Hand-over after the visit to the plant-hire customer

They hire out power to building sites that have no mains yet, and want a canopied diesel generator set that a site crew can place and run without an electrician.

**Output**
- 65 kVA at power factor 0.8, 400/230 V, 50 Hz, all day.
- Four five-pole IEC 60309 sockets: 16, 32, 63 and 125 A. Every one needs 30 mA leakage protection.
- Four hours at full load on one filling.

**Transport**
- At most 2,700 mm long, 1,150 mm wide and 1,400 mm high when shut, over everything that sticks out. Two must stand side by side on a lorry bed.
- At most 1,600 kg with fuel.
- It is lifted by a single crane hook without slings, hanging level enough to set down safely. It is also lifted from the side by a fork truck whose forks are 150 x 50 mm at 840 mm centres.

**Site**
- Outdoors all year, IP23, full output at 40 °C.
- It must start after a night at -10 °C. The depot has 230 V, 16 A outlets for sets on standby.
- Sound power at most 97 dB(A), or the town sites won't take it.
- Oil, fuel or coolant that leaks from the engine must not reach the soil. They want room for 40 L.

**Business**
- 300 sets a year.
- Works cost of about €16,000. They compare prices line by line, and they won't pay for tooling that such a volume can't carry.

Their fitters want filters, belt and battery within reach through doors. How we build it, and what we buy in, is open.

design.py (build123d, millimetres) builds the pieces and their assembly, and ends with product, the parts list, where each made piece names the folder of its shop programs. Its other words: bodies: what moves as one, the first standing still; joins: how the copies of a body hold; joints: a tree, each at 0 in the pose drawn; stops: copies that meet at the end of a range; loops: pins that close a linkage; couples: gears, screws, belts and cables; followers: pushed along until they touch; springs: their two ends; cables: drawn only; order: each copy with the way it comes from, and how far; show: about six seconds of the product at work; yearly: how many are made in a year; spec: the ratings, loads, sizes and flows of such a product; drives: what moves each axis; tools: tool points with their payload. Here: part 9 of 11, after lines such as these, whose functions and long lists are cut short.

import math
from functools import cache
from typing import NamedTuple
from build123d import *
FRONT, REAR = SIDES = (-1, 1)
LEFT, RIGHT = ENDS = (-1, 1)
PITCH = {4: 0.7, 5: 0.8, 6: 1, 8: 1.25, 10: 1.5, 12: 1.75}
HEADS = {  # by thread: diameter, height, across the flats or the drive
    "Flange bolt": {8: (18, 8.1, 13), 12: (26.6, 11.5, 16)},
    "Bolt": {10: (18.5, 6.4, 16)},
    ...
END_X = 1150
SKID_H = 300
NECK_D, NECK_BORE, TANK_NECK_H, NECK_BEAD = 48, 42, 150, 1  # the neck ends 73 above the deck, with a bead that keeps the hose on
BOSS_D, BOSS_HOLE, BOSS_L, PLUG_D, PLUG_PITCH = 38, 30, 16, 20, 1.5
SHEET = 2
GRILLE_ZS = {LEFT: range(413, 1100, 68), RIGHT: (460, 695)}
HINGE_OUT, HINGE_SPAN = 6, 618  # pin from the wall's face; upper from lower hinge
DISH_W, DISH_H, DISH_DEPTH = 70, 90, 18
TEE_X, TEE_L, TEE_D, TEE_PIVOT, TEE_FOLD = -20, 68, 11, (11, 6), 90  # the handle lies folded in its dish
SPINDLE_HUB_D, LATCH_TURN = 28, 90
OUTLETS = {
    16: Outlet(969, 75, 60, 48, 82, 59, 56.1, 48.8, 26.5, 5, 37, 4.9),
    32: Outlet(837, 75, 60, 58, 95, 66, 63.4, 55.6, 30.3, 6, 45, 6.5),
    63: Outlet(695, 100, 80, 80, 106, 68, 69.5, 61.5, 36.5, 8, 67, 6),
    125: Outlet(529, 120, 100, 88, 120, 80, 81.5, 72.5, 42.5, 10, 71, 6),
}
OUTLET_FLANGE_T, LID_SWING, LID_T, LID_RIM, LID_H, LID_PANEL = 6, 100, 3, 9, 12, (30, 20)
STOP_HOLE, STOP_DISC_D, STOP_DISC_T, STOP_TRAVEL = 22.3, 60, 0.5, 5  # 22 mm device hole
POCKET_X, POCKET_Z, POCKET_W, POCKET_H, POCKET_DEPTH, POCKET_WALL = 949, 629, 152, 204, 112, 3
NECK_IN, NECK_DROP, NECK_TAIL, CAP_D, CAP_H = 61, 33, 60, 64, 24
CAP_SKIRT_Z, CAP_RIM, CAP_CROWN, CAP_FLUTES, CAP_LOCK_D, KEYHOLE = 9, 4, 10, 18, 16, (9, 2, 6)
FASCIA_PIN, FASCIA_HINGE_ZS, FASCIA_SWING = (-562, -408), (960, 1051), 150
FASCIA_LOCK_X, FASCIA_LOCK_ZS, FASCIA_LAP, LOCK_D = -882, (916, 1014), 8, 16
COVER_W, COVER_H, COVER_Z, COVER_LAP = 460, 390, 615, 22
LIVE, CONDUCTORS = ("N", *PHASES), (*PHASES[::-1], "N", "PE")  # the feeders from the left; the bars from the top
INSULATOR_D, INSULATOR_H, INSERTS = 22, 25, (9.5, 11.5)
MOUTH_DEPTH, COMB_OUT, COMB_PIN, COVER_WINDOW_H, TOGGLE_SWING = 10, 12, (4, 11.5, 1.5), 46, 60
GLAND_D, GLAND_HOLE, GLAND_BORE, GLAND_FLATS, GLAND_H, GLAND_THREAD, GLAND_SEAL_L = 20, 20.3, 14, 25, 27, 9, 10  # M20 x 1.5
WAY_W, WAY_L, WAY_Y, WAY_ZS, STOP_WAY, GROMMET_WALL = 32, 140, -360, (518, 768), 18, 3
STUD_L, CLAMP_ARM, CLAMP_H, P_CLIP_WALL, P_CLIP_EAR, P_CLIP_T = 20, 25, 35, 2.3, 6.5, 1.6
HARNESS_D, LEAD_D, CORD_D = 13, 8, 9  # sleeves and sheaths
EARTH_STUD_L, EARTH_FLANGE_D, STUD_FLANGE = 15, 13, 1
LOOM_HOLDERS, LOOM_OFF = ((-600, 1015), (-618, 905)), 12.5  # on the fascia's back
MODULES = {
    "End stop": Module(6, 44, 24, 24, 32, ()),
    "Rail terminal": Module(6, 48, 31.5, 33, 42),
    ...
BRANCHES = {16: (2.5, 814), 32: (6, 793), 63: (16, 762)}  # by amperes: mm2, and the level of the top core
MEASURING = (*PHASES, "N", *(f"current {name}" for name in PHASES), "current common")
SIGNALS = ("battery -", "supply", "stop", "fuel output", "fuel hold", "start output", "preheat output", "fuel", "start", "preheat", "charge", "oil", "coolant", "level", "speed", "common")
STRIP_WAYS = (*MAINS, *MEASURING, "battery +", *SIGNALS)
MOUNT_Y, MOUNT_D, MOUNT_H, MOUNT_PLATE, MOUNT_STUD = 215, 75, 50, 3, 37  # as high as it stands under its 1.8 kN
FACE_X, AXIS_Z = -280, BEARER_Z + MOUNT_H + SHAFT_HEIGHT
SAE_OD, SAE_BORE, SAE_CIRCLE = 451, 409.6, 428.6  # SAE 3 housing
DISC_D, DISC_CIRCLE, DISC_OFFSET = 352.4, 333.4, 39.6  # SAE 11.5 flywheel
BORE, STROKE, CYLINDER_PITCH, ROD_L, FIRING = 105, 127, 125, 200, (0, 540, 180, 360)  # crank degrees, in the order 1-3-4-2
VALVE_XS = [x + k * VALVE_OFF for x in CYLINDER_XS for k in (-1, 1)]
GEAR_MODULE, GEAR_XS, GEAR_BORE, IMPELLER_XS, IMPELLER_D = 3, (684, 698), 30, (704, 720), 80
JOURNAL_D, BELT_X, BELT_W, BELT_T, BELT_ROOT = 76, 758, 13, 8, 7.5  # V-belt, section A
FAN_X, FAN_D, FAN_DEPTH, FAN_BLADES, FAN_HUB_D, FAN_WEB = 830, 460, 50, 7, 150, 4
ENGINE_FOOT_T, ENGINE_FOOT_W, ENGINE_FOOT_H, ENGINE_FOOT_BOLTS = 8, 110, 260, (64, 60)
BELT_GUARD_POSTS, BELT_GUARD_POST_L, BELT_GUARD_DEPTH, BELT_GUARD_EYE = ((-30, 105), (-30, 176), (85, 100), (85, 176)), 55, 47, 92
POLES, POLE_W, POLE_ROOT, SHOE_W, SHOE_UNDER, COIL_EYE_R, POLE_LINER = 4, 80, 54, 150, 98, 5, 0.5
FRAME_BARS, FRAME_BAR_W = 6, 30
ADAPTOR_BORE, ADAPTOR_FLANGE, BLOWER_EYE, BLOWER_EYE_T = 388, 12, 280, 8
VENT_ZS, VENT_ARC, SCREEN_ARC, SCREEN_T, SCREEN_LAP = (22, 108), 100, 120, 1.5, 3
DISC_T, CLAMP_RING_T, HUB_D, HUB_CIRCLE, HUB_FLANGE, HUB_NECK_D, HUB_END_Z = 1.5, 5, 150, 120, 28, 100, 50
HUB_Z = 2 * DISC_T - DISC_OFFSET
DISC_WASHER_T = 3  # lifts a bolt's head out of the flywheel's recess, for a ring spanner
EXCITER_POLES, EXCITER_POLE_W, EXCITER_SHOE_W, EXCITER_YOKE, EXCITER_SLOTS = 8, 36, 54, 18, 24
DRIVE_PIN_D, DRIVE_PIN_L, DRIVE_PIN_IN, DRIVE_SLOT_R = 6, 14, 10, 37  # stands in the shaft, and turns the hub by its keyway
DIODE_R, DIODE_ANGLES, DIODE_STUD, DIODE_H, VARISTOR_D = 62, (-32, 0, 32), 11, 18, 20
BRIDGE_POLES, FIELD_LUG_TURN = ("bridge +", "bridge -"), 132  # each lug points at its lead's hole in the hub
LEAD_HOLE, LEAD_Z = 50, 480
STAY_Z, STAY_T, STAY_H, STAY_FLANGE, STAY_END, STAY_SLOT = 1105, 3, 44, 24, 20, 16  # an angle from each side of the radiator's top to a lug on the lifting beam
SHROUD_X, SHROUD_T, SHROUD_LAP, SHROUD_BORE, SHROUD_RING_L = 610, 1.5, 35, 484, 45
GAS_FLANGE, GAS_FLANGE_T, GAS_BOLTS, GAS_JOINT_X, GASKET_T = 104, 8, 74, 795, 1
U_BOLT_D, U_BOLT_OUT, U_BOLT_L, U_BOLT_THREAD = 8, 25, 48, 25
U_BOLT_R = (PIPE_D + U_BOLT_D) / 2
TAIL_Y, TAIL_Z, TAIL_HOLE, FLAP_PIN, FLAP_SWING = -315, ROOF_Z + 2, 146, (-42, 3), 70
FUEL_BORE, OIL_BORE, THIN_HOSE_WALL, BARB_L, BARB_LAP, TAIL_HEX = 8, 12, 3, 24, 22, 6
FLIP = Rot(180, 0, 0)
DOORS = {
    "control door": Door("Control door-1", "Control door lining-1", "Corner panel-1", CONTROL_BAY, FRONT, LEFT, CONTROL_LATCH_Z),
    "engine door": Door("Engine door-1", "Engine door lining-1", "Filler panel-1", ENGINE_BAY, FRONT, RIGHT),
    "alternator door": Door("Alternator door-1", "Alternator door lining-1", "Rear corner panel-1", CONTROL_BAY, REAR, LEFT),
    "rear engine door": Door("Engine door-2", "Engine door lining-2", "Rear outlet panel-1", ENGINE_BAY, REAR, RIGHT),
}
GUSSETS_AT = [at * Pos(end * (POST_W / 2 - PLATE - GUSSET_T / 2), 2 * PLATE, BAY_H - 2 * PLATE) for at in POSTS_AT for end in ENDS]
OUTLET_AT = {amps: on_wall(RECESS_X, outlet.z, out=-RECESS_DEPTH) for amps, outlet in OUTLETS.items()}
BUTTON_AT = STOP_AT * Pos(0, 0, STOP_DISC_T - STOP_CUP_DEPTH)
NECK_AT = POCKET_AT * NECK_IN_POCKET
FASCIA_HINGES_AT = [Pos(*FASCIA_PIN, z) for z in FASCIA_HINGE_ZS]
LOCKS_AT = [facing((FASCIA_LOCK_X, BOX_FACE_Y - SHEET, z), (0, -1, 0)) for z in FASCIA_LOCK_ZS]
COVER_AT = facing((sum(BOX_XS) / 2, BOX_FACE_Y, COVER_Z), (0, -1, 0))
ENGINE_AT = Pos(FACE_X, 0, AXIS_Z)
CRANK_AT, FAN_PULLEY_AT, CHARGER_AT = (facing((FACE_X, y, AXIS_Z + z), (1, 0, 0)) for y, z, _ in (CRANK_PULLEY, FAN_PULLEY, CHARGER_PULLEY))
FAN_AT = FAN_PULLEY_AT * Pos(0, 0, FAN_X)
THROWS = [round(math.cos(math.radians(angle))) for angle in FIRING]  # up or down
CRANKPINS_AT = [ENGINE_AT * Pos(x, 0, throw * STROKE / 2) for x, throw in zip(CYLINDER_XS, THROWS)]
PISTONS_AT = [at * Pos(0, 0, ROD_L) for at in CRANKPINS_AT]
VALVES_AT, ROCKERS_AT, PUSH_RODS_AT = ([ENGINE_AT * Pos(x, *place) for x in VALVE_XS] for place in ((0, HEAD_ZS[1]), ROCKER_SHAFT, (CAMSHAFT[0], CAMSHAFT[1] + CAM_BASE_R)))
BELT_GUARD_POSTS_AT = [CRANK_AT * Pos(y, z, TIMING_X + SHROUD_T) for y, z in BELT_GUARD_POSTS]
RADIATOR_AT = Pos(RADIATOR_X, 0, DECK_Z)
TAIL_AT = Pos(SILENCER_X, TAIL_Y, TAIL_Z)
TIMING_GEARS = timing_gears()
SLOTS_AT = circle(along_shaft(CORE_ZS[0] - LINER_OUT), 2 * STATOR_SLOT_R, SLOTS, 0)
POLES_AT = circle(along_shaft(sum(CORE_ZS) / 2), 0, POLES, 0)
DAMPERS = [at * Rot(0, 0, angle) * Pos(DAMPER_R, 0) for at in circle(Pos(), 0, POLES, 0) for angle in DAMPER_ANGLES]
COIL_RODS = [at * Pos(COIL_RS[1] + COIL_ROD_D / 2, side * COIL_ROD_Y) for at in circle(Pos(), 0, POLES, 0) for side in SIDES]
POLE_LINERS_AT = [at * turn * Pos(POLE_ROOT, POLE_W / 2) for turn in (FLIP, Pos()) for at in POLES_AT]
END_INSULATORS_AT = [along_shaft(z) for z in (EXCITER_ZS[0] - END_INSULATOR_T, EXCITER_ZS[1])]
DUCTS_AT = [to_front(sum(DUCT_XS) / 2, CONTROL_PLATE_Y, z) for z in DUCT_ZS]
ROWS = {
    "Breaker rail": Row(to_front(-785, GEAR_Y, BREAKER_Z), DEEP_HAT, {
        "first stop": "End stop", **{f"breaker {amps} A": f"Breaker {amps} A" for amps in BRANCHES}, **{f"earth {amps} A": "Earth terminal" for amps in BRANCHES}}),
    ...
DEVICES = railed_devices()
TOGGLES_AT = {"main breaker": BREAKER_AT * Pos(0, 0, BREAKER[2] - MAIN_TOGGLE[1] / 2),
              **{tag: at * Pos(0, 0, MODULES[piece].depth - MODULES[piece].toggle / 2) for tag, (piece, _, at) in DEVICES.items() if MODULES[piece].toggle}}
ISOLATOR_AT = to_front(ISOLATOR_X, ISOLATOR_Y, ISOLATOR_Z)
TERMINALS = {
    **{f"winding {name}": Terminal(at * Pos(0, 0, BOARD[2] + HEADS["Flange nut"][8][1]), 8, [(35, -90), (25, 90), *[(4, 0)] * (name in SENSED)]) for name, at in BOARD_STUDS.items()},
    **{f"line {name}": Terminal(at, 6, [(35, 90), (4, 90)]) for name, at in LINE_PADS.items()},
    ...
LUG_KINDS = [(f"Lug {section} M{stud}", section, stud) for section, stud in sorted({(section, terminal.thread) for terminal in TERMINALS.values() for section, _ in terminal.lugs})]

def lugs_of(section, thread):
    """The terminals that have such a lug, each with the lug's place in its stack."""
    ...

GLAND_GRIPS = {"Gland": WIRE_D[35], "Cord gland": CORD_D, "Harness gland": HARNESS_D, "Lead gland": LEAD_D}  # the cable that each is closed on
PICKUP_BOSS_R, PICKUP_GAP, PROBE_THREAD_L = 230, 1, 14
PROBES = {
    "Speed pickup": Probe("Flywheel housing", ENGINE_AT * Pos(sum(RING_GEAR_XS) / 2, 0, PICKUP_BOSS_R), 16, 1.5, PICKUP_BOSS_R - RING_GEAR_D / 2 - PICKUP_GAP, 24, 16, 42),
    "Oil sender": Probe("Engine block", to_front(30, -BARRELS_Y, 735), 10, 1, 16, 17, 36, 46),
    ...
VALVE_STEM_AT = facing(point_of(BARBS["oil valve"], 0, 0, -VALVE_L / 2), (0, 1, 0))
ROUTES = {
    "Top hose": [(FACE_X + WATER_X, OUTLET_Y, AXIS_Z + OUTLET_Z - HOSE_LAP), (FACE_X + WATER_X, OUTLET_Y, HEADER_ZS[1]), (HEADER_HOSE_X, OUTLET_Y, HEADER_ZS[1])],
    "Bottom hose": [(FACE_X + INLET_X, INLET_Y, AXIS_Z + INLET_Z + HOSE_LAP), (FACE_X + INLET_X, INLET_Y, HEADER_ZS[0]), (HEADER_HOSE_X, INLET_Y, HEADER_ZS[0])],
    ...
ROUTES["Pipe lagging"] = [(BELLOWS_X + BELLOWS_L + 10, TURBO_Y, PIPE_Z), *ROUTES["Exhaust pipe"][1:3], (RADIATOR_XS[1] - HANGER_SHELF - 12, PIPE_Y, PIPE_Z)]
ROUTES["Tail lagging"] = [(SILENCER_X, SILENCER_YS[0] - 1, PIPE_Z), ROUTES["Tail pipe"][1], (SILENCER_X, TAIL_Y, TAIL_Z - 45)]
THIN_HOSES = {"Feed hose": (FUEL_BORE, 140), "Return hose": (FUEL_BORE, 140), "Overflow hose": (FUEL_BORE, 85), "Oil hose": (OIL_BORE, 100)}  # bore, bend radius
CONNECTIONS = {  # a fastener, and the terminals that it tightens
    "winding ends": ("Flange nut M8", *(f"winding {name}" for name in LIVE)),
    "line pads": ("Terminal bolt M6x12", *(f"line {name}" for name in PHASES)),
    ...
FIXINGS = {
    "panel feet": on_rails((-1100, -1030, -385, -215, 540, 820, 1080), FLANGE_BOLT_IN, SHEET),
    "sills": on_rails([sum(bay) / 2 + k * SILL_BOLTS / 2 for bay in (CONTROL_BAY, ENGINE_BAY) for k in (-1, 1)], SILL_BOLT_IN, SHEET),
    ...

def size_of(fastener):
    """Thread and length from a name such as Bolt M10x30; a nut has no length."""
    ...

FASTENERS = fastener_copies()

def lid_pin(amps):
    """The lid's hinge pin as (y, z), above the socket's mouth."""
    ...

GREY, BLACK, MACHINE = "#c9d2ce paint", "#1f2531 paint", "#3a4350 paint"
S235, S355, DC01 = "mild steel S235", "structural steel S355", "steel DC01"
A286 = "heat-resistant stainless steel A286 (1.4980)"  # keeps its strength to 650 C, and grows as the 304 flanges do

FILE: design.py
ENGINE = "diesel engine 4.4 L, 4 cylinders, turbocharged, 66 kW at 1500 rpm, SAE 3 / 11.5, 12 V starting"
CONTROLLER = "generator set controller 12 V 3 W with display, 216 x 158"
STOP_BUTTON = "emergency stop switch 22 mm, red mushroom 40, twist release, 2 NC 6 A"
MOUNT = "captive rubber mount in a steel cup, 89 x 50 at 1.8 kN, stops at 2 mm each way, two studs M12 x 37"
HINGE = "stainless strap hinge 76 x 106 x 2.5"
LATCH = "stainless folding T-handle latch 128 x 125 with detents and key lock"
BARREL = "weld-on barrel hinge 10 x 32"
LOCK = "quarter-turn panel lock M16"
MAIN_BREAKER = "moulded-case circuit breaker, 3 poles, 125 A, 25 kA, 400 V, thermal trip set to 105 A, with 12 V undervoltage release"
RAIN_CAP = "clamp-on exhaust rain cap 60"
BREAKERS = {
    "Mains breaker": "circuit breaker with 30 mA leakage trip, RCBO, 2 poles, C 6 A, 230 V, screw clamp terminals, for DIN rail",
    **{f"Breaker {amps} A": f"circuit breaker with 30 mA leakage trip, RCBO, 4 poles, C {amps} A, 400 V, screw clamp terminals, for DIN rail" for amps in BRANCHES},
}
ISOLATOR = "battery isolator switch 12 V 250 A, two studs M10, with detents"
OIL_VALVE = "oil drain plug valve M14 x 1.5 with hose tail 12, friction gland"


def made(material, finish, *names):
    return {name: {"folder": name.lower().replace(" ", "_"), "material": material, "finish": finish} for name in names}


def bought(what, material, finish, grams, **more):
    return {"bought": what, "material": material, "finish": finish, "grams": grams, **more}


def thread(male, diameter, start, end, pitch=None):
    return {"male": male, "d": diameter, "pitch": pitch or PITCH[diameter], "from": [0, 0, start], "to": [0, 0, end]}


def xyz(vector):
    return [round(value, 4) for value in vector]


def way(at, direction=(0, 0, 1)):
    return (at * Pos(direction)).position - at.position


def port(at, place, diameter, depth, pitch=None):
    """A thread that runs down from a place, in a bought unit that stands at another."""
    local = at.inverse() * place
    return {**thread(False, diameter, 0, 0, pitch), "from": xyz(local.position), "to": xyz((local * Pos(0, 0, -depth)).position)}


def tapped(at, *names):
    """The threads of these fixings, each behind its grip, in a bought unit that stands at that place."""
    return [port(at, place * Pos(0, 0, -grip), diameter, length + 3 - grip) for name, grip in names for diameter, length in [size_of(FIXINGS[name].screw)] for place in FIXINGS[name].places]


def studs(at, *names):
    """The studs of these terminals, on a bought unit that stands at that place."""
    return [{**port(at, TERMINALS[name].at * FLIP, TERMINALS[name].thread, STUD_L), "male": True} for name in names]


def ports(host):
    """The threads of what screws into that part of the engine."""
    return [port(ENGINE_AT, fitting.at, fitting.thread, min(fitting.reach, PROBE_THREAD_L) + 2, fitting.pitch) for fitting in PROBES.values() if fitting.host == host]


def screwed_in(name, what, material, finish, grams):
    fitting = PROBES[name]
    return {name: bought(what, material, finish, grams, threads=[thread(True, fitting.thread, 0, -min(fitting.reach, PROBE_THREAD_L), fitting.pitch)])}


def fastener(name):
    kind, _, size = name.rpartition(" ")
    diameter, *length = size_of(name)
    standard = {"Bolt": "ISO4017", "Button screw": "ISO7380", "Pan screw": "ISO7045", "Cap screw": "ISO4762", "Nut": "ISO4032", "Clinch nut": "CLINCH", "Stand-off": "STANDOFF"}
    if kind in standard:
        return {"bought": f"{standard[kind]} {size}", "finish": "stainless steel" if kind in ("Button screw", "Pan screw", "Nut") else "zinc steel"}
    if kind == "Washer bolt":
        what = f"hexagon bolt M{diameter} x {length[0]} with captive hardened washer {DISC_WASHER_T} thick, class 10.9"
        return bought(what, "steel, class 10.9", "blackened steel", 27, threads=[thread(True, diameter, -DISC_WASHER_T, -length[0])])
    if kind == "Exhaust nut":
        what = f"all-metal locking flange nut M{diameter}, DIN 6927, {A286}, silver plated"
        return bought(what, A286, "stainless steel", 8, threads=[thread(False, diameter, 0, HEADS[kind][diameter][1])])
    if length:
        grams = round(0.0062 * diameter ** 2 * (length[0] + 2.8 * diameter))
        if kind == "Exhaust bolt":
            what = f"hex flange bolt M{diameter} x {length[0]}, DIN 6921, {A286}, with anti-seize coat"
            return bought(what, A286, "stainless steel", grams, threads=[thread(True, diameter, -2 * PITCH[diameter], -length[0])])
        what = f"hex flange bolt M{diameter} x {length[0]}, DIN 6921" if kind == "Flange bolt" else f"socket cap screw M{diameter} x {length[0]} with captive conical washer, DIN 6900-5"
        return bought(f"{what}, class 8.8, zinc plated", "steel, class 8.8", "zinc steel", grams, threads=[thread(True, diameter, -2 * PITCH[diameter], -length[0])])
    what = f"hexagon weld nut M{diameter}, DIN 929" if kind == "Weld nut" else f"serrated flange nut M{diameter}, class 8, zinc plated, DIN 6923"
    return bought(what, S235 if kind == "Weld nut" else "steel, class 8", "steel" if kind == "Weld nut" else "zinc steel", round((0.011 if kind == "Weld nut" else 0.015) * diameter ** 3), threads=[thread(False, diameter, 0, HEADS[kind][diameter][1])])


PIECES = {
    **made(S235, BLACK, "Front rail", "Rear rail", "End member", "Fork tube", "Bearer", "Drip floor", "Tank ledge", "Lifting anchor", "Rail rib", "Nose strip", "Tow sleeve", "Battery tray", "Battery strap",
           "Inlet member", "Floor collar", "Floor packer", "Tray stool", "Tray post", "Foot gusset", "Guard face",
           "Tank shell", "Tank wall", "Tank drain wall", "Tank lid", "Tank neck", "Tapped boss", "Deck", "Engine foot", "Box leg", "Isolator bracket"),
    **made(S235, "steel", "Tank baffle"),
    **made(S235, GREY, "Front post", "Rear post", "Post foot", "Lifting beam", "Stay lug", "Radiator stay"),
    **made(S355, GREY, "Lifting cheek", "Knee gusset"),
    **made("alloy steel 42CrMo4", GREY, "Lifting bar"),
    **made(DC01, GREY, "Post lip", "Corner panel", "Socket panel", "Filler panel", "Rear corner panel", "Rear middle panel", "Rear outlet panel", "Wide lintel", "Narrow lintel", "Wide sill", "Narrow sill",
           "Inlet end", "Outlet end", "Inlet baffle", "Inlet louvre", "Trough flashing", "Left roof", "Right roof", "Roof gable", "Roof bow", "Coolant hatch", "Control door", "Alternator door", "Engine door", "Recess frame", "Recess pan",
           "Control box", "Box front", "Breaker cover", "Fascia", "Bulkhead", "Socket box", "Socket box lid", "Outlet grille", "Socket box stay", "Box top stay", "Bulkhead cleat"),
    **made(DC01, BLACK, "Fan shroud", "Shroud ring", "Guard band", "Belt guard", "Front belt guard", "Belt guard back"),
    **made("galvanised steel DX51D", "zinc steel", "Gear plate", "Control plate", "Pocket shield"),
    **made("foam", "dark grey foam", "Corner lining", "Wall lining", "Left roof lining", "Right roof lining", "Baffle lining", "Control door lining", "Alternator door lining", "Engine door lining", "Socket gasket"),
    **made("acrylic", "clear", "Window pane"),
    **made("aluminium 5052-H32", "aluminium", "Rating plate"),
    **made("ASA", "#2b2f36 plastic", "Stop shroud"),
    **made("HDPE", "#2b2f36 plastic", "Filler pocket"),
    **made(S235, MACHINE, "Frame shell", "Frame ring", "Frame bar", "Cradle", "Lifting eye", "Box saddle", "Bearing cap"),
    **made(DC01, MACHINE, "Terminal box", "Terminal lid", "Vent screen", "Intake screen", "Diode screen"),
    **made("cast iron", MACHINE, "Adaptor", "End shield"),
    **made("electrical steel M400-50A", "steel", "Stator core", "Exciter armature core"),
    **made("electrical steel M800-65A", "steel", "Rotor core", "Exciter field core"),
    **made("copper winding", "copper", "Stator winding", "Auxiliary winding", "Pole coil", "Exciter coil", "Exciter winding"),
    **made("steel C45", "steel", "Rotor shaft", "Coupling hub"),
    **made("spring steel", "blackened steel", "Coupling disc"),
    **made(S235, "zinc steel", "Clamp ring"),
    **made("aluminium A356", "aluminium", "Rotor fan"),
    **made("stainless steel 304", "stainless steel", "Gas flange", "Exhaust pipe", "Inlet elbow", "Tail pipe", "Silencer shell", "Silencer cap", "Silencer baffle", "Silencer leg", "Pipe support", "Pipe hanger",
           "Silencer liner", "Tail cup", "Tail cup floor", "Outlet guide", "Pipe plate", "Heat guard"),
    **made("mica sheet", "#b9ab8c plastic", "Gas gasket"),
    **made("aramid paper", "#efe6cf plastic", "Slot liner", "Pole liner", "End insulator"),
    **made("G10 laminate", "#b5c48a plastic", "Slot wedge", "Coil former", "Terminal board"),
    **made("pultruded GRP", "#d9d2a8 plastic", "Coil rod", "Pole wedge"),
    **made("copper ETP", "copper", "Damper plate", "Damper bar"),
    **made("phenolic laminate", "#7a4326 plastic", "Rectifier hub"),
    **made("aluminium 6061-T6", "aluminium", "Heat sink"),
    **made("copper ETP", "tin", *(f"Busbar {name}" for name in CONDUCTORS), *(f"Riser {name}" for name in LIVE), "Riser spacer"),
    **made("FR4", "green plastic", "Regulator board"),

    "Engine block": bought(ENGINE, "cast iron", MACHINE, 150000, threads=ports("Engine block") + tapped(
        ENGINE_AT, ("engine feet", ENGINE_FOOT_T), ("heat guard", SHROUD_T), ("block clips", P_CLIP_T), *((name, TERMINALS[name].grip) for name in ("block earth", "head earth")))),
    "Cylinder head": bought(ENGINE, "cast iron", MACHINE, 50000, threads=ports("Cylinder head") + tapped(ENGINE_AT, ("head clips", P_CLIP_T))),
    "Flywheel housing": bought(ENGINE, "cast iron", MACHINE, 29000, threads=ports("Flywheel housing") + tapped(ENGINE_AT, ("housing", ADAPTOR_FLANGE))),
    "Timing case": bought(ENGINE, "aluminium", MACHINE, 10000, threads=[port(ENGINE_AT, at * Pos(0, 0, -SHROUD_T), 8, 17) for at in BELT_GUARD_POSTS_AT]),
    "Sump": bought(ENGINE, "steel", "black paint", 9000, threads=ports("Sump")),
    "Crankshaft": bought(ENGINE, "alloy steel 42CrMo4, hardened", "steel", 46000),
    "Flywheel": bought(ENGINE, "cast iron", "steel", 38000, threads=tapped(CRANK_AT, ("flywheel", 2 * DISC_T + DISC_WASHER_T))),
    "Piston": bought(ENGINE, "aluminium", "aluminium", 1600),
    **{name: bought(ENGINE, "steel 20MnCr5, case hardened", "steel", grams) for name, grams in (("Camshaft", 6100), ("Lower idler", 1100), ("Upper idler", 1000), ("Injection gear", 1050))},
    **{name: bought(ENGINE, "steel", "steel", grams) for name, grams in (
        ("Connecting rod", 1700), ("Push rod", 250), ("Rocker", 170), ("Poppet", 140), ("Rocker shaft", 2500), ("Gerotor", 300), ("Oil strainer", 600))},
    "Valve spring": bought(ENGINE, "spring steel", "blackened steel", 52),
    "Rocker cover": bought(ENGINE, "aluminium", "black paint", 2500),
    "Starter": bought(ENGINE, "steel", "zinc steel", 7000, threads=studs(ENGINE_AT, "starter")),
    "Lift pump": bought(ENGINE, "aluminium", "aluminium", 700),
    "Injection pump": bought(ENGINE, "aluminium", "aluminium", 9000),
    "Oil filter": bought(ENGINE, "steel", "white paint", 1200),
    "Fuel filter": bought(ENGINE, "steel", "white paint", 1200),
    "Exhaust manifold": bought(ENGINE, "cast iron", "cast iron", 6000),
    "Turbocharger": bought(ENGINE, "cast iron", "cast iron", 9000, threads=tapped(ENGINE_AT, ("turbine", GAS_FLANGE_T + GASKET_T))),
    "Air cleaner": bought(ENGINE, "steel", "black paint", 3500),
    "Fan pulley": bought(ENGINE, "cast iron", "blackened steel", 3500, threads=tapped(FAN_PULLEY_AT, ("fan", FAN_WEB))),
    "Charging alternator": bought(ENGINE, "aluminium", "aluminium", 4900, threads=studs(CHARGER_AT, "charging")),
    "Charging pulley": bought(ENGINE, "steel", "zinc steel", 700),
    "Belt": bought("V-belt A, 13 x 8, inside length 1150", "rubber", "black rubber", 120, flexible=True),
    "Fan": bought("pusher fan impeller 460, 7 blades", "PA6-GF30", "black plastic", 1400),
    "Radiator": bought("aluminium radiator 560 x 580 with frame, drain cock and 1 bar cap", "aluminium", "black paint", 19000, threads=tapped(RADIATOR_AT, ("shroud", SHROUD_T), ("bulkhead", SHEET), ("radiator stays", STAY_T))),
    "Top hose": bought("coolant elbow hose 38, legs 146 and 228", "rubber EPDM", "black rubber", 280, flexible=True),
    "Bottom hose": bought("coolant elbow hose 38, legs 219 and 212", "rubber EPDM", "black rubber", 360, flexible=True),
    "Filler hose": bought("fuel filler hose 48, 60 degree elbow", "rubber NBR", "black rubber", 390, flexible=True),
    "Coolant clip": bought("worm-drive hose clip 32-50", "stainless steel", "stainless steel", 25, flexible=True),
    "Filler clip": bought("worm-drive hose clip 50-70", "stainless steel", "stainless steel", 28, flexible=True),
    "Lagging clip": bought("worm-drive hose clip 100-120", "stainless steel", "stainless steel", 40, flexible=True),
    "Overflow bottle": bought("coolant overflow bottle 1 L", "PP", "white plastic", 180),
    "Exhaust bellows": bought("exhaust bellows 60 x 200, 16 folds, with liner and weld ends", "stainless steel 304", "stainless steel", 850),
    "U-bolt": bought("exhaust clamp U-bolt M8 for pipe 60.3, stainless A4", "stainless steel 316", "stainless steel", 80,
                     threads=[{**port(Pos(), Pos(0, side * U_BOLT_R, U_BOLT_THREAD - U_BOLT_L), U_BOLT_D, U_BOLT_THREAD), "male": True} for side in SIDES]),
    "Flap collar": bought(RAIN_CAP, "stainless steel", "stainless steel", 90),
    "Rain flap": bought(RAIN_CAP, "stainless steel", "stainless steel", 70),
    "Mount lower plate": bought(MOUNT, "zinc steel", "zinc steel", 134, threads=[thread(True, 12, 0, -MOUNT_STUD)]),
    "Mount rubber": bought(MOUNT, "rubber, 55 shore a", "black rubber", 218, flexible=True),
    "Mount upper plate": bought(MOUNT, "zinc steel", "zinc steel", 134, threads=[thread(True, 12, 0, -MOUNT_STUD)]),
    "Battery": bought("lead-acid starter battery 12 V 100 Ah, 353 x 175 x 190", "PP", "black plastic", 23000),
    "Drain plug": bought("screw plug DIN910 M20x1.5, steel, hexagon head 19", "steel", "zinc steel", 68, threads=[thread(True, PLUG_D, 0, -14, PLUG_PITCH)]),
    "Filler neck": bought("bulkhead fuel filler neck 48", "steel", "black paint", 330, threads=[thread(True, NECK_D, CAP_SKIRT_Z, CAP_H, 3), thread(True, NECK_D, -POCKET_WALL, -16, 2)]),
    "Filler nut": bought("bulkhead nut M48 x 2", "steel", "zinc steel", 80, threads=[thread(False, NECK_D, 0, 8, 2)]),
    "Fuel cap": bought("vented locking fuel cap M48 x 3", "aluminium", "#1487b8 paint", 120, threads=[thread(False, NECK_D, CAP_SKIRT_Z, CAP_H, 3)]),
    "Key": bought("parallel key DIN6885 A 20 x 12 x 50, steel C45", "steel C45", "steel", 86),
    **{f"{name} diode": bought(f"stud diode DO-5 M6, 40 A 1200 V, {pole} on the stud", "copper", "nickel", 17, threads=[thread(True, 6, 0, -DIODE_STUD)]) for name, pole in (("Forward", "cathode"), ("Reverse", "anode"))},
    "Varistor": bought("varistor disc 20, 275 V", "ceramic", "blue plastic", 6),
    "Rectifier circlip": bought("shaft circlip DIN 471 70 x 2.5, groove 67 x 2.65", "spring steel", "blackened steel", 22, flexible=True),
    "Guard post": bought("hexagon stand-off M8 x 55, male and female", "steel", "zinc steel", 62, threads=[thread(True, 8, 0, -14), thread(False, 8, BELT_GUARD_POST_L, BELT_GUARD_POST_L - 18)]),
    "Pipe lagging": bought("exhaust lagging, glass fibre felt sleeve 25 thick, 480 long, 750 C", "glass fibre felt", "#d8d4c8 fabric", 520, flexible=True),
    "Tail lagging": bought("exhaust lagging, glass fibre felt sleeve 25 thick, 340 long, 750 C", "glass fibre felt", "#d8d4c8 fabric", 370, flexible=True),
    "Silencer packing": bought("ceramic fibre felt 25 thick, 660 x 209, 1200 C", "ceramic fibre felt", "white felt", 440, flexible=True),
    **{f"Hot {name} lining": bought(f"glass fibre felt 25 thick, faced with glass cloth, {size}, 500 C", "glass fibre felt", "#d8d4c8 fabric", grams)
       for name, size, grams in (("end", "790 x 330", 680), ("wall", "700 x 320", 580))},
    "Bearing inner ring": {"bought": "BEARING 6310"},
    "Bearing outer ring": {"bought": "BEARING 6310"},
    "Bearing O-ring": bought("O-ring 110 x 3, FKM 75", "rubber FKM", "black rubber", 5, flexible=True),
    "Drive pin": bought(f"hardened dowel pin {DRIVE_PIN_D} m6 x {DRIVE_PIN_L}, DIN 6325", "steel", "steel", 3),
    "Armature lacing": bought("braided glass tape 8 x 2, class H, 2 m", "glass fibre felt", "#d8c890 fabric", 25, flexible=True),
    "Circlip": bought("shaft circlip DIN 471 50 x 2, groove 47 x 2.15", "spring steel", "blackened steel", 10, flexible=True),
    "Main breaker": bought(MAIN_BREAKER, "BMC", "dark grey plastic", 612),
    "Breaker pad": bought(MAIN_BREAKER, "silver-plated copper", "silver", 7, threads=[thread(False, 6, 4, 0)]),
    "Main breaker handle": bought(MAIN_BREAKER, "PA6", "black plastic", 8),
    **{name: bought(what, "PA6 V0", "#d9dadb plastic", 6 * MODULES[name].width) for name, what in BREAKERS.items()},
    **{f"{name} handle": bought(what, "PA6 V0", "black plastic", MODULES[name].width // 6) for name, what in BREAKERS.items()},
    "Comb": bought("insulated comb busbar, 4 poles, 12 pins, 16 mm2, with four screw clamp feed-in terminals 125 A in its middle", "PC-ABS V0", "#d9dadb plastic", 230),
    "Insulator": bought("busbar stand-off insulator 22 x 25 with two M6 inserts, 660 V", "BMC", "dark red plastic", 18,
                        threads=[thread(False, 6, 0, INSERTS[0]), thread(False, 6, INSULATOR_H, INSULATOR_H - INSERTS[1])]),
    **{name: bought(f"slotted DIN rail 35 x {row.hat[0]:g}, {row.length + 4} long", "steel", "zinc steel", round(row.length * row.hat[0] / 22)) for name, row in ROWS.items()},
    "End stop": bought("end clamp for DIN rail, 6 wide", "PA6 V0", "grey plastic", 7),
    "Terminal strip": bought(f"terminal block strip, {len(STRIP_WAYS)} ways 4 mm2 32 A with plug sockets, for DIN rail", "PA6 V0", "grey plastic", 330),
    "Earth terminal": bought("earth terminal block 16 mm2 with a screw clamp for the DIN rail", "PA6 V0", "#9ab82a plastic", 45),
    "Relay": bought("relay module 30 A, coil 12 V 1.5 W with diode, for DIN rail", "PA6 V0", "#3f6f9f plastic", 60),
    "Leakage relay": bought("earth leakage relay, 30 mA to 3 A, set to 30 mA, supply 12 V 1 W, with a 12 V output that is live only while it has its supply and finds no leak, for DIN rail", "PA6 V0", "#d9dadb plastic", 90),
    "Leakage toroid": bought("toroidal current transformer for an earth leakage relay, window 21, with foot", "PC V0", "black plastic", 110),
    "Feed fuse": bought("sealed blade fuse holder with fixing tab, 32 V, with fuse 30 A", "PA6 V0", "black plastic", 18),
    "Battery charger": bought("battery charger 230 V to 13.8 V 3 A, 45 W, for DIN rail", "PC-ABS V0", "#38383f plastic", 220),
    "Current transformer": bought("current transformer 150 / 5 A, window 21, for DIN rail", "PC V0", "black plastic", 180),
    **{f"{use} fuse": bought(f"fuse holder for DIN rail, 500 V, with fuse 10 x 38 gG {amps} A", "PA6 V0", "white plastic", 65) for use, amps in (("Sensing", 2), ("Control", 6), ("Relay", 25))},
    **{f"{use} plug": bought(f"plug connector for terminal blocks, {len(tags)} poles, 500 V, with hood", "PA6 V0", "green plastic", 4 * len(tags)) for use, tags in (("Measuring", MEASURING), ("Signal", SIGNALS))},
    "Loom holder": bought("self-adhesive cable clip 9", "PA6", "black plastic", 2),
    "Wire duct": bought("self-adhesive slotted wire duct 25 x 40 with cover, 366 long", "PVC", "grey plastic", 70),
    "Upright duct": bought("self-adhesive wire duct 25 x 40 with cover, 282 long", "PVC", "grey plastic", 60),
    "Mains inlet": bought("CEE panel inlet plug 16 A 230 V, 3 poles, IP44, with rear hood and cord gland", "PA6", "blue plastic", 130),
    **{name: bought(f"cable gland M20 x 1.5, for a cable of {grip}", "PA6", "black plastic", 12, threads=[thread(True, GLAND_D, 0, -GLAND_THREAD, 1.5)]) for name, grip in GLAND_GRIPS.items()},
    "Gland nut": bought("gland lock nut M20 x 1.5", "PA6", "black plastic", 2, threads=[thread(False, GLAND_D, 0, 6, 1.5)]),
    **{name: bought(f"rubber grommet for a hole of {hole}", "rubber EPDM", "black rubber", grams, flexible=True)
       for name, hole, grams in (("Long grommet", f"{WAY_W} x {WAY_L}", 13), ("Lead grommet", STOP_WAY, 2), ("Lead bush", LEAD_HOLE, 12))},
    **{name: bought(f"crimp cable lug, ring terminal for {section} mm2, M{stud}, tinned", "copper", "tin", round(0.33 * section, 1)) for name, section, stud in LUG_KINDS},
    "Earth stud": bought("earthing weld stud M6 x 16 with contact flange 13", S235, "copper", 4, threads=[thread(True, 6, 0, EARTH_STUD_L)]),
    **screwed_in("Speed pickup", "magnetic speed sensor M16 x 1.5", "stainless steel", "stainless steel", 110),
    **screwed_in("Oil sender", "oil pressure sensor 10 bar M10 x 1, two poles", "steel", "zinc steel", 130),
    **screwed_in("Coolant sender", "coolant temperature sensor 120 C M14 x 1.5, two poles", "brass", "brass", 55),
    **screwed_in("Block heater", "screw-in coolant heater 230 V 500 W with thermostat and thermal fuse, M30 x 1.5", "brass", "brass", 420),
    **screwed_in("Intake heater", "intake air glow heater 12 V 200 W, self-limiting, earthed by its thread M22 x 1.5", "steel", "zinc steel", 150),
    **screwed_in("Level sender", "tubular fuel level sensor 168 long, M20 x 1.5, two poles", "aluminium", "aluminium", 110),
    **screwed_in("Tank breather", "tank breather M20 x 1.5 with float and rain cap", "aluminium", "aluminium", 110),
    **{f"{use} clip": bought(f"rubber-lined P-clip {bore}, M5", "steel", "zinc steel", bore // 2 + 2) for use, bore in (("Harness", HARNESS_D), ("Lead", LEAD_D), ("Cord", CORD_D))},
    **{f"{pole} clamp": bought(f"battery post clamp terminal, {pole.lower()}, with its bolt, for 50 mm2", "brass", "tin", 95) for pole in ("Plus", "Minus")},
    **{f"{pole} cover": bought(f"insulating cover for a battery post, {colour}", "rubber EPDM", f"{colour} rubber", 12, flexible=True) for pole, colour in (("Plus", "red"), ("Minus", "black"))},
    "Battery isolator": bought(ISOLATOR, "PA6-GF30", "black plastic", 190),
    "Isolator stud": bought(ISOLATOR, "copper", "copper", 26, threads=[thread(True, 10, 0, STUD_L)]),
    "Battery isolator handle": bought(ISOLATOR, "PA6-GF30", "red plastic", 15),
    **{name: bought(what, "steel", finish, grams, threads=[thread(True, PLUG_D, 0, -PROBE_THREAD_L, PLUG_PITCH)]) for name, what, finish, grams in (
        ("Dip pipe", "tank stand pipe M20 x 1.5 with hose tail 8, 168 long", "zinc steel", 115), ("Oil outlet", "hose tail 12, M20 x 1.5", "blackened steel", 52))},
    **screwed_in("Oil valve", OIL_VALVE, "brass", "brass", 85),
    "Oil valve handle": bought(OIL_VALVE, "brass", "brass", 42),
    **{name: bought(f"{'coolant' if name == 'Overflow hose' else 'fuel and oil'} hose {bore} x {THIN_HOSE_WALL}, cut to length", "rubber EPDM" if name == "Overflow hose" else "rubber NBR", "black rubber",
                    round(bore / 60 * sum(map(math.dist, ROUTES[name], ROUTES[name][1:]))), flexible=True) for name, (bore, _) in THIN_HOSES.items()},
    **{name: bought(f"one-ear hose clip {bore + 2 * THIN_HOSE_WALL}", "stainless steel", "stainless steel", 2, flexible=True) for name, bore in (("Ear clip", FUEL_BORE), ("Oil clip", OIL_BORE))},
    "Barrel pin": bought(BARREL, S235, "steel", 14),
    "Barrel socket": bought(BARREL, S235, "steel", 11),
    "Lock body": bought(LOCK, "zinc", "black paint", 28, threads=[thread(True, LOCK_D, -SHEET, -12, 1)]),
    "Lock cam": bought(LOCK, "steel", "blackened steel", 28),
    "Lock nut": bought(LOCK, "steel", "zinc steel", 6, threads=[thread(False, LOCK_D, 0, 4, 1)]),
    "Controller": bought(CONTROLLER, "PC-ABS V0", "#38383f plastic", 480),
    "Controller clip": bought(CONTROLLER, "PA6", "black plastic", 4),
    "Display": bought(CONTROLLER, "glass", "#8fa6a8 plastic", 10),
    "Stop key": bought(CONTROLLER, "PC", "red plastic", 1),
    "Start key": bought(CONTROLLER, "PC", "green plastic", 1),
    "Transfer key": bought(CONTROLLER, "PC", "dark grey plastic", 1),
    "Arrow key": bought(CONTROLLER, "PC", "grey plastic", 1),
    **{name: bought(CONTROLLER, "PC", "white plastic", 1) for name in ("Mode key", "Enter key")},
    "Wide seal": bought("push-on door seal, EPDM with steel carrier, 2750 long", "rubber EPDM", "black rubber", 400, flexible=True),
    "Narrow seal": bought("push-on door seal, EPDM with steel carrier, 2630 long", "rubber EPDM", "black rubber", 380, flexible=True),
    "Hinge leaf": bought(HINGE, "stainless steel 304", "stainless steel", 70),
    "Hinge strap": bought(HINGE, "stainless steel 304", "stainless steel", 70),
    "Latch dish": bought(LATCH, "stainless steel 304", "chrome", 300),
    "Latch cam": bought(LATCH, "stainless steel 304", "stainless steel", 100),
    "Latch handle": bought(LATCH, "stainless steel 304", "chrome", 75),
    "Latch cap": bought(LATCH, "rubber", "black rubber", 5),
    "Door buffer": bought("conical rubber door buffer 36 x 30 with steel washer", "rubber", "black rubber", 30),
    **{f"{part} {amps} A": bought(f"CEE panel socket {amps} A 400 V, 5 poles, IP67, with sprung lid", "PA6", finish, round(share * (100 + 7 * amps)))
       for amps in OUTLETS for part, finish, share in (("Socket", {16: "#5f4a52 plastic", 32: "#c5c8cc plastic"}.get(amps, "#b8324a plastic"), 0.85), ("Lid", "#cc2e4a plastic", 0.1), ("Lid ring", "#e4e6f0 plastic" if amps < 63 else "#9aa5bb plastic", 0.05))},
    "Stop disc": bought("emergency stop legend disc 60", "PC", "#f0d060 plastic", 2),
    "Emergency stop body": bought(STOP_BUTTON, "PA6", "black plastic", 14, threads=[thread(True, 22, -13, -0.5, 1.5)]),
    "Emergency stop head": bought(STOP_BUTTON, "PA6", "red plastic", 14),
    "Emergency stop nut": bought(STOP_BUTTON, "PA6", "grey plastic", 4, threads=[thread(False, 22, 0, 6, 1.5)]),
    "Emergency stop contacts": bought(STOP_BUTTON, "PA6", "grey plastic", 28),
    **{piece: fastener(piece) for piece, *_ in FASTENERS},
}


def copies(name, *numbers):
    return [f"{name}-{number}" for number in numbers]


def every(name, places):
    return copies(name, *range(1, len(places) + 1))


def first(*names):
    return [f"{name}-1" for name in names]


def fixing_copies(*names):
    return [copy for _, copy, fixing, _, _ in FASTENERS if fixing in names]


def joined(how, base, *others):
    return [[other, base, how] for other in others]


def hinge_parts(part, number):
    """That part of both hinges of the door with this number."""
    return copies(f"Hinge {part}", 2 * number - 1, 2 * number)


RAILS = first("Front rail", "Rear rail")
POSTS = first("Front post", "Rear post")
LOUVRES = every("Inlet louvre", GRILLE_ZS[LEFT])
CROSS_PIECES = [*first("Inlet member", "End member"), *copies("Fork tube", 1, 2), *copies("Bearer", 1, 2, 3), *copies("Tank ledge", 1, 2), "Drip floor-1"]
BARS = copies("Frame bar", *range(1, FRAME_BARS + 1))
POLE_COILS = copies("Pole coil", *range(1, POLES + 1))
EXCITER_COILS = copies("Exciter coil", *range(1, EXCITER_POLES + 1))
SLOT_LINERS, SLOT_WEDGES = every("Slot liner", SLOTS_AT), every("Slot wedge", SLOTS_AT)
POLE_LINERS, END_INSULATORS = every("Pole liner", POLE_LINERS_AT), every("End insulator", END_INSULATORS_AT)
DAMPER_BARS, RODS, POLE_WEDGES, FORMERS = every("Damper bar", DAMPERS), every("Coil rod", COIL_RODS), every("Pole wedge", POLES_AT), every("Coil former", 2 * POLES_AT)
DIODES = every("Forward diode", DIODE_ANGLES) + every("Reverse diode", DIODE_ANGLES)
ENGINE_COUNTS = {**dict.fromkeys(("Piston", "Connecting rod"), FIRING), **dict.fromkeys(("Push rod", "Rocker", "Poppet", "Valve spring"), VALVE_XS)}
ENGINE_PARTS = [copy for name, piece in PIECES.items() if piece.get("bought") == ENGINE for copy in every(name, ENGINE_COUNTS.get(name, [name]))]
GEAR_BODIES = {"Crankshaft": "rotor", **{name: name.lower() for name in TIMING_GEARS}}
CONTROLLER_PARTS = [*first("Controller", "Display", "Stop key", "Start key", "Enter key"), *copies("Mode key", 1, 2, 3, 4), *copies("Transfer key", 1, 2), *copies("Arrow key", 1, 2, 3, 4)]
LUG_COPIES = {place: f"{piece}-{number}" for piece, *size in LUG_KINDS for number, place in enumerate(lugs_of(*size), 1)}
FIELD_LUGS = [LUG_COPIES[name, 0] for name in BRIDGE_POLES]
SWITCHES = {"main breaker": "Main breaker", **{tag: device.piece for tag, device in DEVICES.items() if device.piece in BREAKERS}, "battery isolator": "Battery isolator", "oil valve": "Oil valve"}
DUCTS, HOLDERS = [*every("Wire duct", DUCTS_AT), "Upright duct-1"], every("Loom holder", LOOM_HOLDERS)
HOSE_ENDS = {"Feed hose-1": ("Dip pipe-1", "Lift pump-1", *copies("Ear clip", 1, 2)), "Return hose-1": ("Dip pipe-2", "Injection pump-1", *copies("Ear clip", 3, 4)),
             "Overflow hose-1": ("Radiator-1", "Overflow bottle-1", *copies("Ear clip", 5, 6)), "Oil hose-1": ("Oil valve-1", "Oil outlet-1", *copies("Oil clip", 1, 2))}
BRACKETS = {"Corner panel-1": first("Box top stay"), "Filler panel-1": copies("Bulkhead cleat", 1, 2), "Rear outlet panel-1": copies("Bulkhead cleat", 3, 4)}  # welded inside these panels

SEALS = dict(zip(DOORS, ("Wide seal-1", "Narrow seal-1", "Wide seal-2", "Narrow seal-2")))
LININGS = {
    "Corner panel-1": ["Corner lining-1"], "Rear corner panel-1": ["Corner lining-2"], "Rear middle panel-1": ["Wall lining-1"], "Filler panel-1": ["Wall lining-2"],
    "Rear outlet panel-1": ["Wall lining-3", "Hot wall lining-1"], "Outlet grille-1": ["Hot end lining-1"], "Inlet baffle-1": ["Baffle lining-1"],
    "Left roof-1": copies("Left roof lining", 1, 2), "Right roof-1": copies("Right roof lining", 1, 2), **{door.copy: [door.lining] for door in DOORS.values()},
}

BODIES = {
    "frame": ["Front rail-1"],
    "rotor": [*first("Crankshaft", "Flywheel", "Gerotor", "Rotor shaft", "Rotor core", "Rectifier hub", "Rectifier circlip", "Exciter armature core", "Exciter winding", "Rotor fan", "Coupling hub", "Clamp ring", "Bearing inner ring", "Circlip"),
              *(copy for name in ("Key", "Coupling disc", "Damper plate", "Heat sink", "Varistor") for copy in copies(name, 1, 2)),
              *POLE_COILS, *POLE_LINERS, *DAMPER_BARS, *RODS, *POLE_WEDGES, *FORMERS, *DIODES, *FIELD_LUGS, "Armature lacing-1", "Drive pin-1",
              *fixing_copies("flywheel", "hub", "heat sinks", "sink nuts", "field lugs")],
    "fan": [*first("Fan pulley", "Fan"), *fixing_copies("fan")],
    "charging pulley": ["Charging pulley-1"],
    **{GEAR_BODIES[name]: first(name) for name in TIMING_GEARS},
    **{f"{name.lower()} {k}": [copy] for name in ("Piston", "Connecting rod", "Push rod", "Rocker", "Poppet") for k, copy in enumerate(every(name, ENGINE_COUNTS[name]), 1)},
    **{name: [door.copy, door.lining, *hinge_parts("strap", k), f"Latch dish-{k}", f"Latch cap-{k}", *fixing_copies(f"{name} straps", f"{name} latch"), *(["Window pane-1"] if name == "control door" else [])]
       for k, (name, door) in enumerate(DOORS.items(), 1)},
    **{f"{name} {part}": [f"Latch {part}-{k}"] for k, name in enumerate(DOORS, 1) for part in ("cam", "handle")},
    "fascia": ["Fascia-1", *CONTROLLER_PARTS, *(copy for name in ("Controller clip", "Barrel socket", "Lock body", "Lock nut") for copy in copies(name, 1, 2)),
               *HOLDERS, "Earth stud-2", LUG_COPIES["fascia earth", 0], *fixing_copies("fascia earth")],
    **{name: [f"{piece} handle-1"] for name, piece in SWITCHES.items()},
    "lower lock": ["Lock cam-1"],
    "upper lock": ["Lock cam-2"],
    **{f"lid {amps} A": first(f"Lid {amps} A", f"Lid ring {amps} A") for amps in OUTLETS},
    "emergency stop": ["Emergency stop head-1"],
    "fuel cap": ["Fuel cap-1"],
    "rain flap": ["Rain flap-1"],
}

JOINS = [
    # MIG welds of skid, tank, hoop and alternator frame
    *(join for k, rail in enumerate(RAILS, 1) for join in joined("weld", rail, *CROSS_PIECES, f"Lifting anchor-{k}", f"Tow sleeve-{k}", *copies("Rail rib", 2 * k - 1, 2 * k), *copies("Nose strip", 2 * k - 1, 2 * k))),
    *joined("weld", "Drip floor-1", *first("Tray post", "Floor collar", "Inlet member")), *joined("weld", "Inlet member-1", "Tapped boss-7"),
    *([f"Floor packer-{k}", f"Fork tube-{k}", "weld"] for k in (1, 2)),
    *joined("weld", "Tank shell-1", *first("Tank wall", "Tank drain wall", "Tank lid"), *copies("Tank baffle", 1, 2)),
    *joined("weld", "Tank lid-1", *first("Tank wall", "Tank drain wall", "Tank neck")),
    *joined("weld", "Tank drain wall-1", "Tapped boss-1"), *joined("weld", "Tank lid-1", *copies("Tapped boss", 2, 3, 4, 5)), *joined("weld", "Front rail-1", "Tapped boss-6"),
    *joined("weld", "Battery tray-1", "Tray stool-1", "Isolator bracket-1"),
    *(join for k, name in enumerate(POSTS, 1) for join in joined("weld", name, f"Post foot-{k}", f"Post lip-{k}", "Lifting beam-1", *copies("Knee gusset", 2 * k - 1, 2 * k))),
    *joined("weld", "Lifting beam-1", *every("Knee gusset", GUSSETS_AT), *copies("Trough flashing", 1, 2), *copies("Stay lug", 1, 2)),
    *(join for k in (1, 2) for join in joined("weld", f"Engine foot-{k}", *copies("Foot gusset", 2 * k - 1, 2 * k))),
    *(join for cheek in copies("Lifting cheek", 1, 2) for join in joined("weld", cheek, "Lifting beam-1", "Lifting bar-1")),
    *joined("weld", "Frame shell-1", *BARS, *copies("Frame ring", 1, 2), *copies("Box saddle", 1, 2), "Cradle-1", "Lifting eye-1"),
    *joined("weld", "Terminal box-1", *copies("Box saddle", 1, 2)), *joined("weld", "Stator core-1", *BARS),
    # TIG and spot welds in thin sheet and in the exhaust
    *joined("weld", "Left roof-1", "Roof gable-1", "Roof bow-1"), *joined("weld", "Right roof-1", "Roof gable-2", "Roof bow-2"), *joined("weld", "Inlet end-1", "Inlet baffle-1", *LOUVRES),
    *joined("weld", "Recess frame-1", "Recess pan-1"), *joined("weld", "Fan shroud-1", "Shroud ring-1"), *([f"Guard face-{k}", f"Guard band-{k}", "weld"] for k in (1, 2)),
    *joined("weld", "Box front-1", "Control box-1", *copies("Barrel pin", 1, 2)), *joined("weld", "Fascia-1", *copies("Barrel socket", 1, 2)),
    *joined("weld", "Control box-1", "Socket box-1", "Earth stud-1"), *joined("weld", "Fascia-1", "Earth stud-2"),
    *joined("weld", "Recess pan-1", "Earth stud-3"), *joined("weld", "Socket box-1", "Earth stud-4", *copies("Socket box stay", 1, 2)),
    *(join for panel, brackets in BRACKETS.items() for join in joined("weld", panel, *brackets)),
    *joined("weld", "Silencer shell-1", *copies("Silencer cap", 1, 2), *copies("Silencer leg", 1, 2), "Silencer baffle-1"),
    *joined("weld", "Tail pipe-1", "Silencer cap-1"), *joined("weld", "Tail cup floor-1", "Tail pipe-1", "Tail cup-1"), *joined("weld", "Inlet elbow-1", "Silencer cap-2", "Gas flange-3"),
    *(join for k, pipe in enumerate(first("Tail pipe", "Inlet elbow"), 1) for join in (*joined("weld", f"Pipe support-{k}", pipe, f"Silencer liner-{k}"), [f"Silencer liner-{k}", f"Silencer cap-{k}", "weld"])),
    *joined("weld", "Outlet guide-1", *copies("Silencer leg", 1, 2)),
    *joined("weld", "Exhaust bellows-1", "Gas flange-1", "Exhaust pipe-1"), *joined("weld", "Exhaust pipe-1", "Gas flange-2"),
    *([copy, host, "weld" if piece.startswith("Weld") else "press"] for piece, copy, _, _, host in FASTENERS if host),
    *joined("press", "Rotor shaft-1", *first("Rotor core", "Rotor fan", "Coupling hub", "Rectifier hub", "Drive pin", "Exciter armature core", "Bearing inner ring")),
    *joined("press", "End shield-1", "Exciter field core-1"), *joined("press", "Bearing O-ring-1", "Bearing outer ring-1"),
    # The damper cage is brazed by torch
    *(join for plate in copies("Damper plate", 1, 2) for join in joined("solder", plate, *DAMPER_BARS)),
    # Impregnating resin
    *joined("glue", "Stator core-1", *SLOT_LINERS, *SLOT_WEDGES), *joined("glue", "Stator winding-1", *SLOT_LINERS, "Auxiliary winding-1"), *joined("glue", "Rotor core-1", *POLE_LINERS, *DAMPER_BARS, *RODS),
    *([part, coil, "glue"] for part, coil in zip(POLE_LINERS + FORMERS + POLE_WEDGES, 5 * POLE_COILS)), *joined("glue", "Rectifier hub-1", *copies("Varistor", 1, 2)),
    *(join for insulator in END_INSULATORS for join in joined("glue", insulator, "Exciter field core-1", *EXCITER_COILS)),
    *joined("glue", "Armature lacing-1", *first("Exciter armature core", "Exciter winding")),
    *(join for panel, mats in LININGS.items() for join in joined("glue", panel, *mats)),
    *joined("glue", "Control door-1", "Window pane-1"), *joined("glue", "Front post-1", "Rating plate-1"),
    *([SEALS[name], door.panel, "clamp"] for name, door in DOORS.items()),
    *joined("clamp", "Top hose-1", *copies("Coolant clip", 1, 2), "Cylinder head-1", "Radiator-1"),
    *joined("clamp", "Bottom hose-1", *copies("Coolant clip", 3, 4), "Timing case-1", "Radiator-1"),
    *joined("clamp", "Filler hose-1", *copies("Filler clip", 1, 2), "Filler neck-1", "Tank neck-1"),
    *joined("clamp", "Tail pipe-1", "Flap collar-1"), *joined("clamp", "Pipe lagging-1", "Exhaust pipe-1", *copies("Lagging clip", 1, 2)),
    *joined("clamp", "Tail lagging-1", "Tail pipe-1", *copies("Lagging clip", 3, 4)), *joined("clamp", "Exhaust pipe-1", "U-bolt-1"),
    *(join for hose, ends in HOSE_ENDS.items() for join in joined("clamp", hose, *ends)),
    *joined("glue", "Control plate-1", *DUCTS), *joined("glue", "Fascia-1", *HOLDERS), *joined("glue", "Socket box-1", "Socket gasket-1"),
    *([DEVICES[tag].copy, f"{rail}-1", "clamp"] for rail, row in ROWS.items() for tag, piece in row.devices.items() if piece in ("End stop", "Earth terminal")),
    *joined("clamp", "Comb-1", *(f"Breaker {amps} A-1" for amps in BRANCHES)), *joined("clamp", "Battery-1", *first("Plus clamp", "Minus clamp")),
    *([f"{pole} cover-1", f"{pole} clamp-1", "press"] for pole in ("Plus", "Minus")),
    *joined("press", "Terminal strip-1", *first("Measuring plug", "Signal plug")),
]


def hinge(name, at, axis=(0, 0, 1), on="frame", **more):
    """A joint that moves the body of its own name about an axis of that place."""
    return {"name": name, "type": "hinge", "on": on, "moves": name, "at": xyz(at.position), "axis": xyz(way(at, axis)), **more}


def unlatched(door):
    return {f"{door} handle": TEE_FOLD, f"{door} cam": LATCH_TURN}


def switch(name):
    """A switch's or valve's case and handle."""
    return first(SWITCHES[name], f"{SWITCHES[name]} handle")


JOINTS = [
    hinge("rotor", CRANK_AT, (0, 0, -1)),
    hinge("fan", FAN_AT, (0, 0, -1)),
    hinge("charging pulley", CHARGER_AT * Pos(0, 0, BELT_X), (0, 0, -1)),
    *(hinge(GEAR_BODIES[name], CRANK_AT * at * Pos(0, 0, sum(GEAR_XS) / 2), (0, 0, -1)) for name, (_, at) in TIMING_GEARS.items()),
    *(hinge(f"connecting rod {k}", at, (1, 0, 0), on="rotor") for k, at in enumerate(CRANKPINS_AT, 1)),
    *(hinge(f"rocker {k}", at, (1, 0, 0), range=[0, 10]) for k, at in enumerate(ROCKERS_AT, 1)),
    *(hinge(f"piston {k}", at, (0, 0, -throw), type="slide", range=[0, STROKE]) for k, (at, throw) in enumerate(zip(PISTONS_AT, THROWS), 1)),
    *(hinge(f"push rod {k}", at, type="slide", range=[0, 6]) for k, at in enumerate(PUSH_RODS_AT, 1)),
    *(hinge(f"poppet {k}", at, (0, 0, -1), type="slide", range=[0, 8.5]) for k, at in enumerate(VALVES_AT, 1)),
    *(hinge(name, door.at * Pos(0, -HINGE_OUT), (0, 0, -1), range=[0, door.swing], after=unlatched(name), holds_by="hand") for name, door in DOORS.items()),
    *(hinge(f"{name} cam", door.latch * Pos(TEE_PIVOT[0], DISH_DEPTH), (0, -1, 0), on=name, range=[0, LATCH_TURN], after={f"{name} handle": TEE_FOLD}, holds_by=[f"Latch dish-{k}", f"Latch cam-{k}"])
      for k, (name, door) in enumerate(DOORS.items(), 1)),
    *(hinge(f"{name} handle", door.latch * Pos(*TEE_PIVOT), on=f"{name} cam", range=[0, TEE_FOLD], holds_by=[f"Latch cam-{k}", f"Latch handle-{k}"]) for k, (name, door) in enumerate(DOORS.items(), 1)),
    hinge("fascia", FASCIA_HINGES_AT[0], range=[0, FASCIA_SWING], lifts_off=True, holds_by="hand", after={**unlatched("control door"), "control door": 110, "lower lock": 90, "upper lock": 90}),
    *(hinge(name, at, on="fascia", holds_by=[f"Lock body-{k}", f"Lock cam-{k}"]) for k, (name, at) in enumerate(zip(("lower lock", "upper lock"), LOCKS_AT), 1)),
    *(hinge(f"lid {amps} A", OUTLET_AT[amps] * Pos(0, *lid_pin(amps)), (-1, 0, 0), range=[0, LID_SWING], holds_by="hand") for amps in OUTLETS),
    hinge("emergency stop", BUTTON_AT, (0, 0, -1), type="slide", range=[0, STOP_TRAVEL]),
    hinge("fuel cap", NECK_AT, type="screw", pitch=3, range=[0, 1800], comes_out=True),
    hinge("rain flap", TAIL_AT * Pos(FLAP_PIN[0], 0, FLAP_PIN[1]), (0, -1, 0), range=[0, FLAP_SWING], holds_by="load"),
    *(hinge(name, at, (1, 0, 0), range=[0, TOGGLE_SWING], holds_by=switch(name)) for name, at in TOGGLES_AT.items()),
    *(hinge(name, at, range=[0, 90], holds_by=switch(name)) for name, at in (("battery isolator", ISOLATOR_AT), ("oil valve", VALVE_STEM_AT))),
]

# Order of assembly
ABOVE, BELOW, FROM_LEFT, FROM_RIGHT, FROM_FRONT, FROM_REAR = (0, 0, 1), (0, 0, -1), (-1, 0, 0), (1, 0, 0), (0, -1, 0), (0, 1, 0)


def put(names, source=None, travel=1300):
    step = {"put": [names] if isinstance(names, str) else names}
    return {**step, "from": xyz(source), "travel": travel} if source else step


def led(names, *path):
    """Put in by several moves, listed from its place outward."""
    return {**put(names), "path": [xyz(move) for move in path]}


def formed(names, how):
    return {**put(names), "in_place": how}


def group(name, *steps):
    return {"group": name, "steps": list(steps)}


def run_in(rows, onward=None):
    """Steps for screws or nuts, each along its own axis; onward gives the rest of the way out of a tight place."""
    batches = {}
    for piece, copy, _, place, _ in rows:
        diameter, *length = size_of(piece)
        path = [way(place) * ((length[0] if length else 3 * diameter) + 2), *(onward(place.position) if onward else ())]
        batches.setdefault((piece, *(tuple(xyz(move)) for move in path if any(xyz(move)))), []).append(copy)
    return [led(names, *path) for (_, *path), names in batches.items()]


def screwed(*names, where=lambda place: True, onward=None):
    return [step for name in names for step in run_in((row for row in FASTENERS if row[2] == name and not row[4] and where(row[3])), onward)]


def away_from(at, *moves):
    """Moves that lead away from a place, on whichever side of it a screw lies."""
    return lambda point: [[step * math.copysign(1, offset) for step, offset in zip(move, point - at.position)] for move in moves]


def through_vents(point):
    """The flywheel bolts come in through the adaptor's air outlets."""
    level = AXIS_Z + math.copysign(DISC_CIRCLE / 2 * math.sin(math.pi / 8), point.Z - AXIS_Z)
    return [(HUB_Z + DISC_WASHER_T - VENT_ZS[0] + 1, 0, 0), (0, 0, level - point.Z), (0, math.copysign(SAE_OD, point.Y), 0)]


def past_the_ends(point):
    """The end panels' foot bolts come down behind the inlet baffle, or in through the outlet end."""
    return [(0, 0, SKID_H), (40, 0, 0)] if point.X < 0 else [(0, 0, 80), (200, 0, 0)]


def with_nuts(copy):
    """A piece with the nuts that are welded or pressed to it."""
    return [put(copy), *run_in(row for row in FASTENERS if row[4] == copy)]


def nutted(copy, source, *more, travel=1300):
    """A piece that takes its nuts and more aside, and then goes in."""
    return [group(copy, *with_nuts(copy), *more), put(f"@{copy}", source, travel)]


def within(xs):
    return lambda place: xs[0] < place.position.X < xs[1]


def out_of_box(point):
    """Moves that lead out through the control box's lower opening."""
    return [(0, WAY_Y - point.Y, 0), (COVER_AT.position.X - point.X, 0, COVER_Z - point.Z), (0, -300, 0)]


def off_box_floor(point):
    return [(0, 0, COVER_Z - point.Z), (0, -300, 0)]


def out_of_skid(point):
    return [(-math.copysign(80, point.X), 0, 0), (0, 0, 200)] * (abs(point.X) < END_X - 1)


def drawn_off(copy, at, lift, onward=None):
    return led(copy, way(at) * lift, *(onward(at.position) if onward else ()))


def wired(*connections, onward=None):
    """The lugs of each connection from below upward, and what tightens them."""
    steps = []
    for connection in connections:
        for name in CONNECTIONS[connection][1:] if connection in CONNECTIONS else [connection]:
            steps += [drawn_off(LUG_COPIES[name, k], TERMINALS[name].at, STUD_L + 2, onward) for k in range(len(TERMINALS[name].lugs))]
        steps += screwed(connection, onward=onward)
    return steps
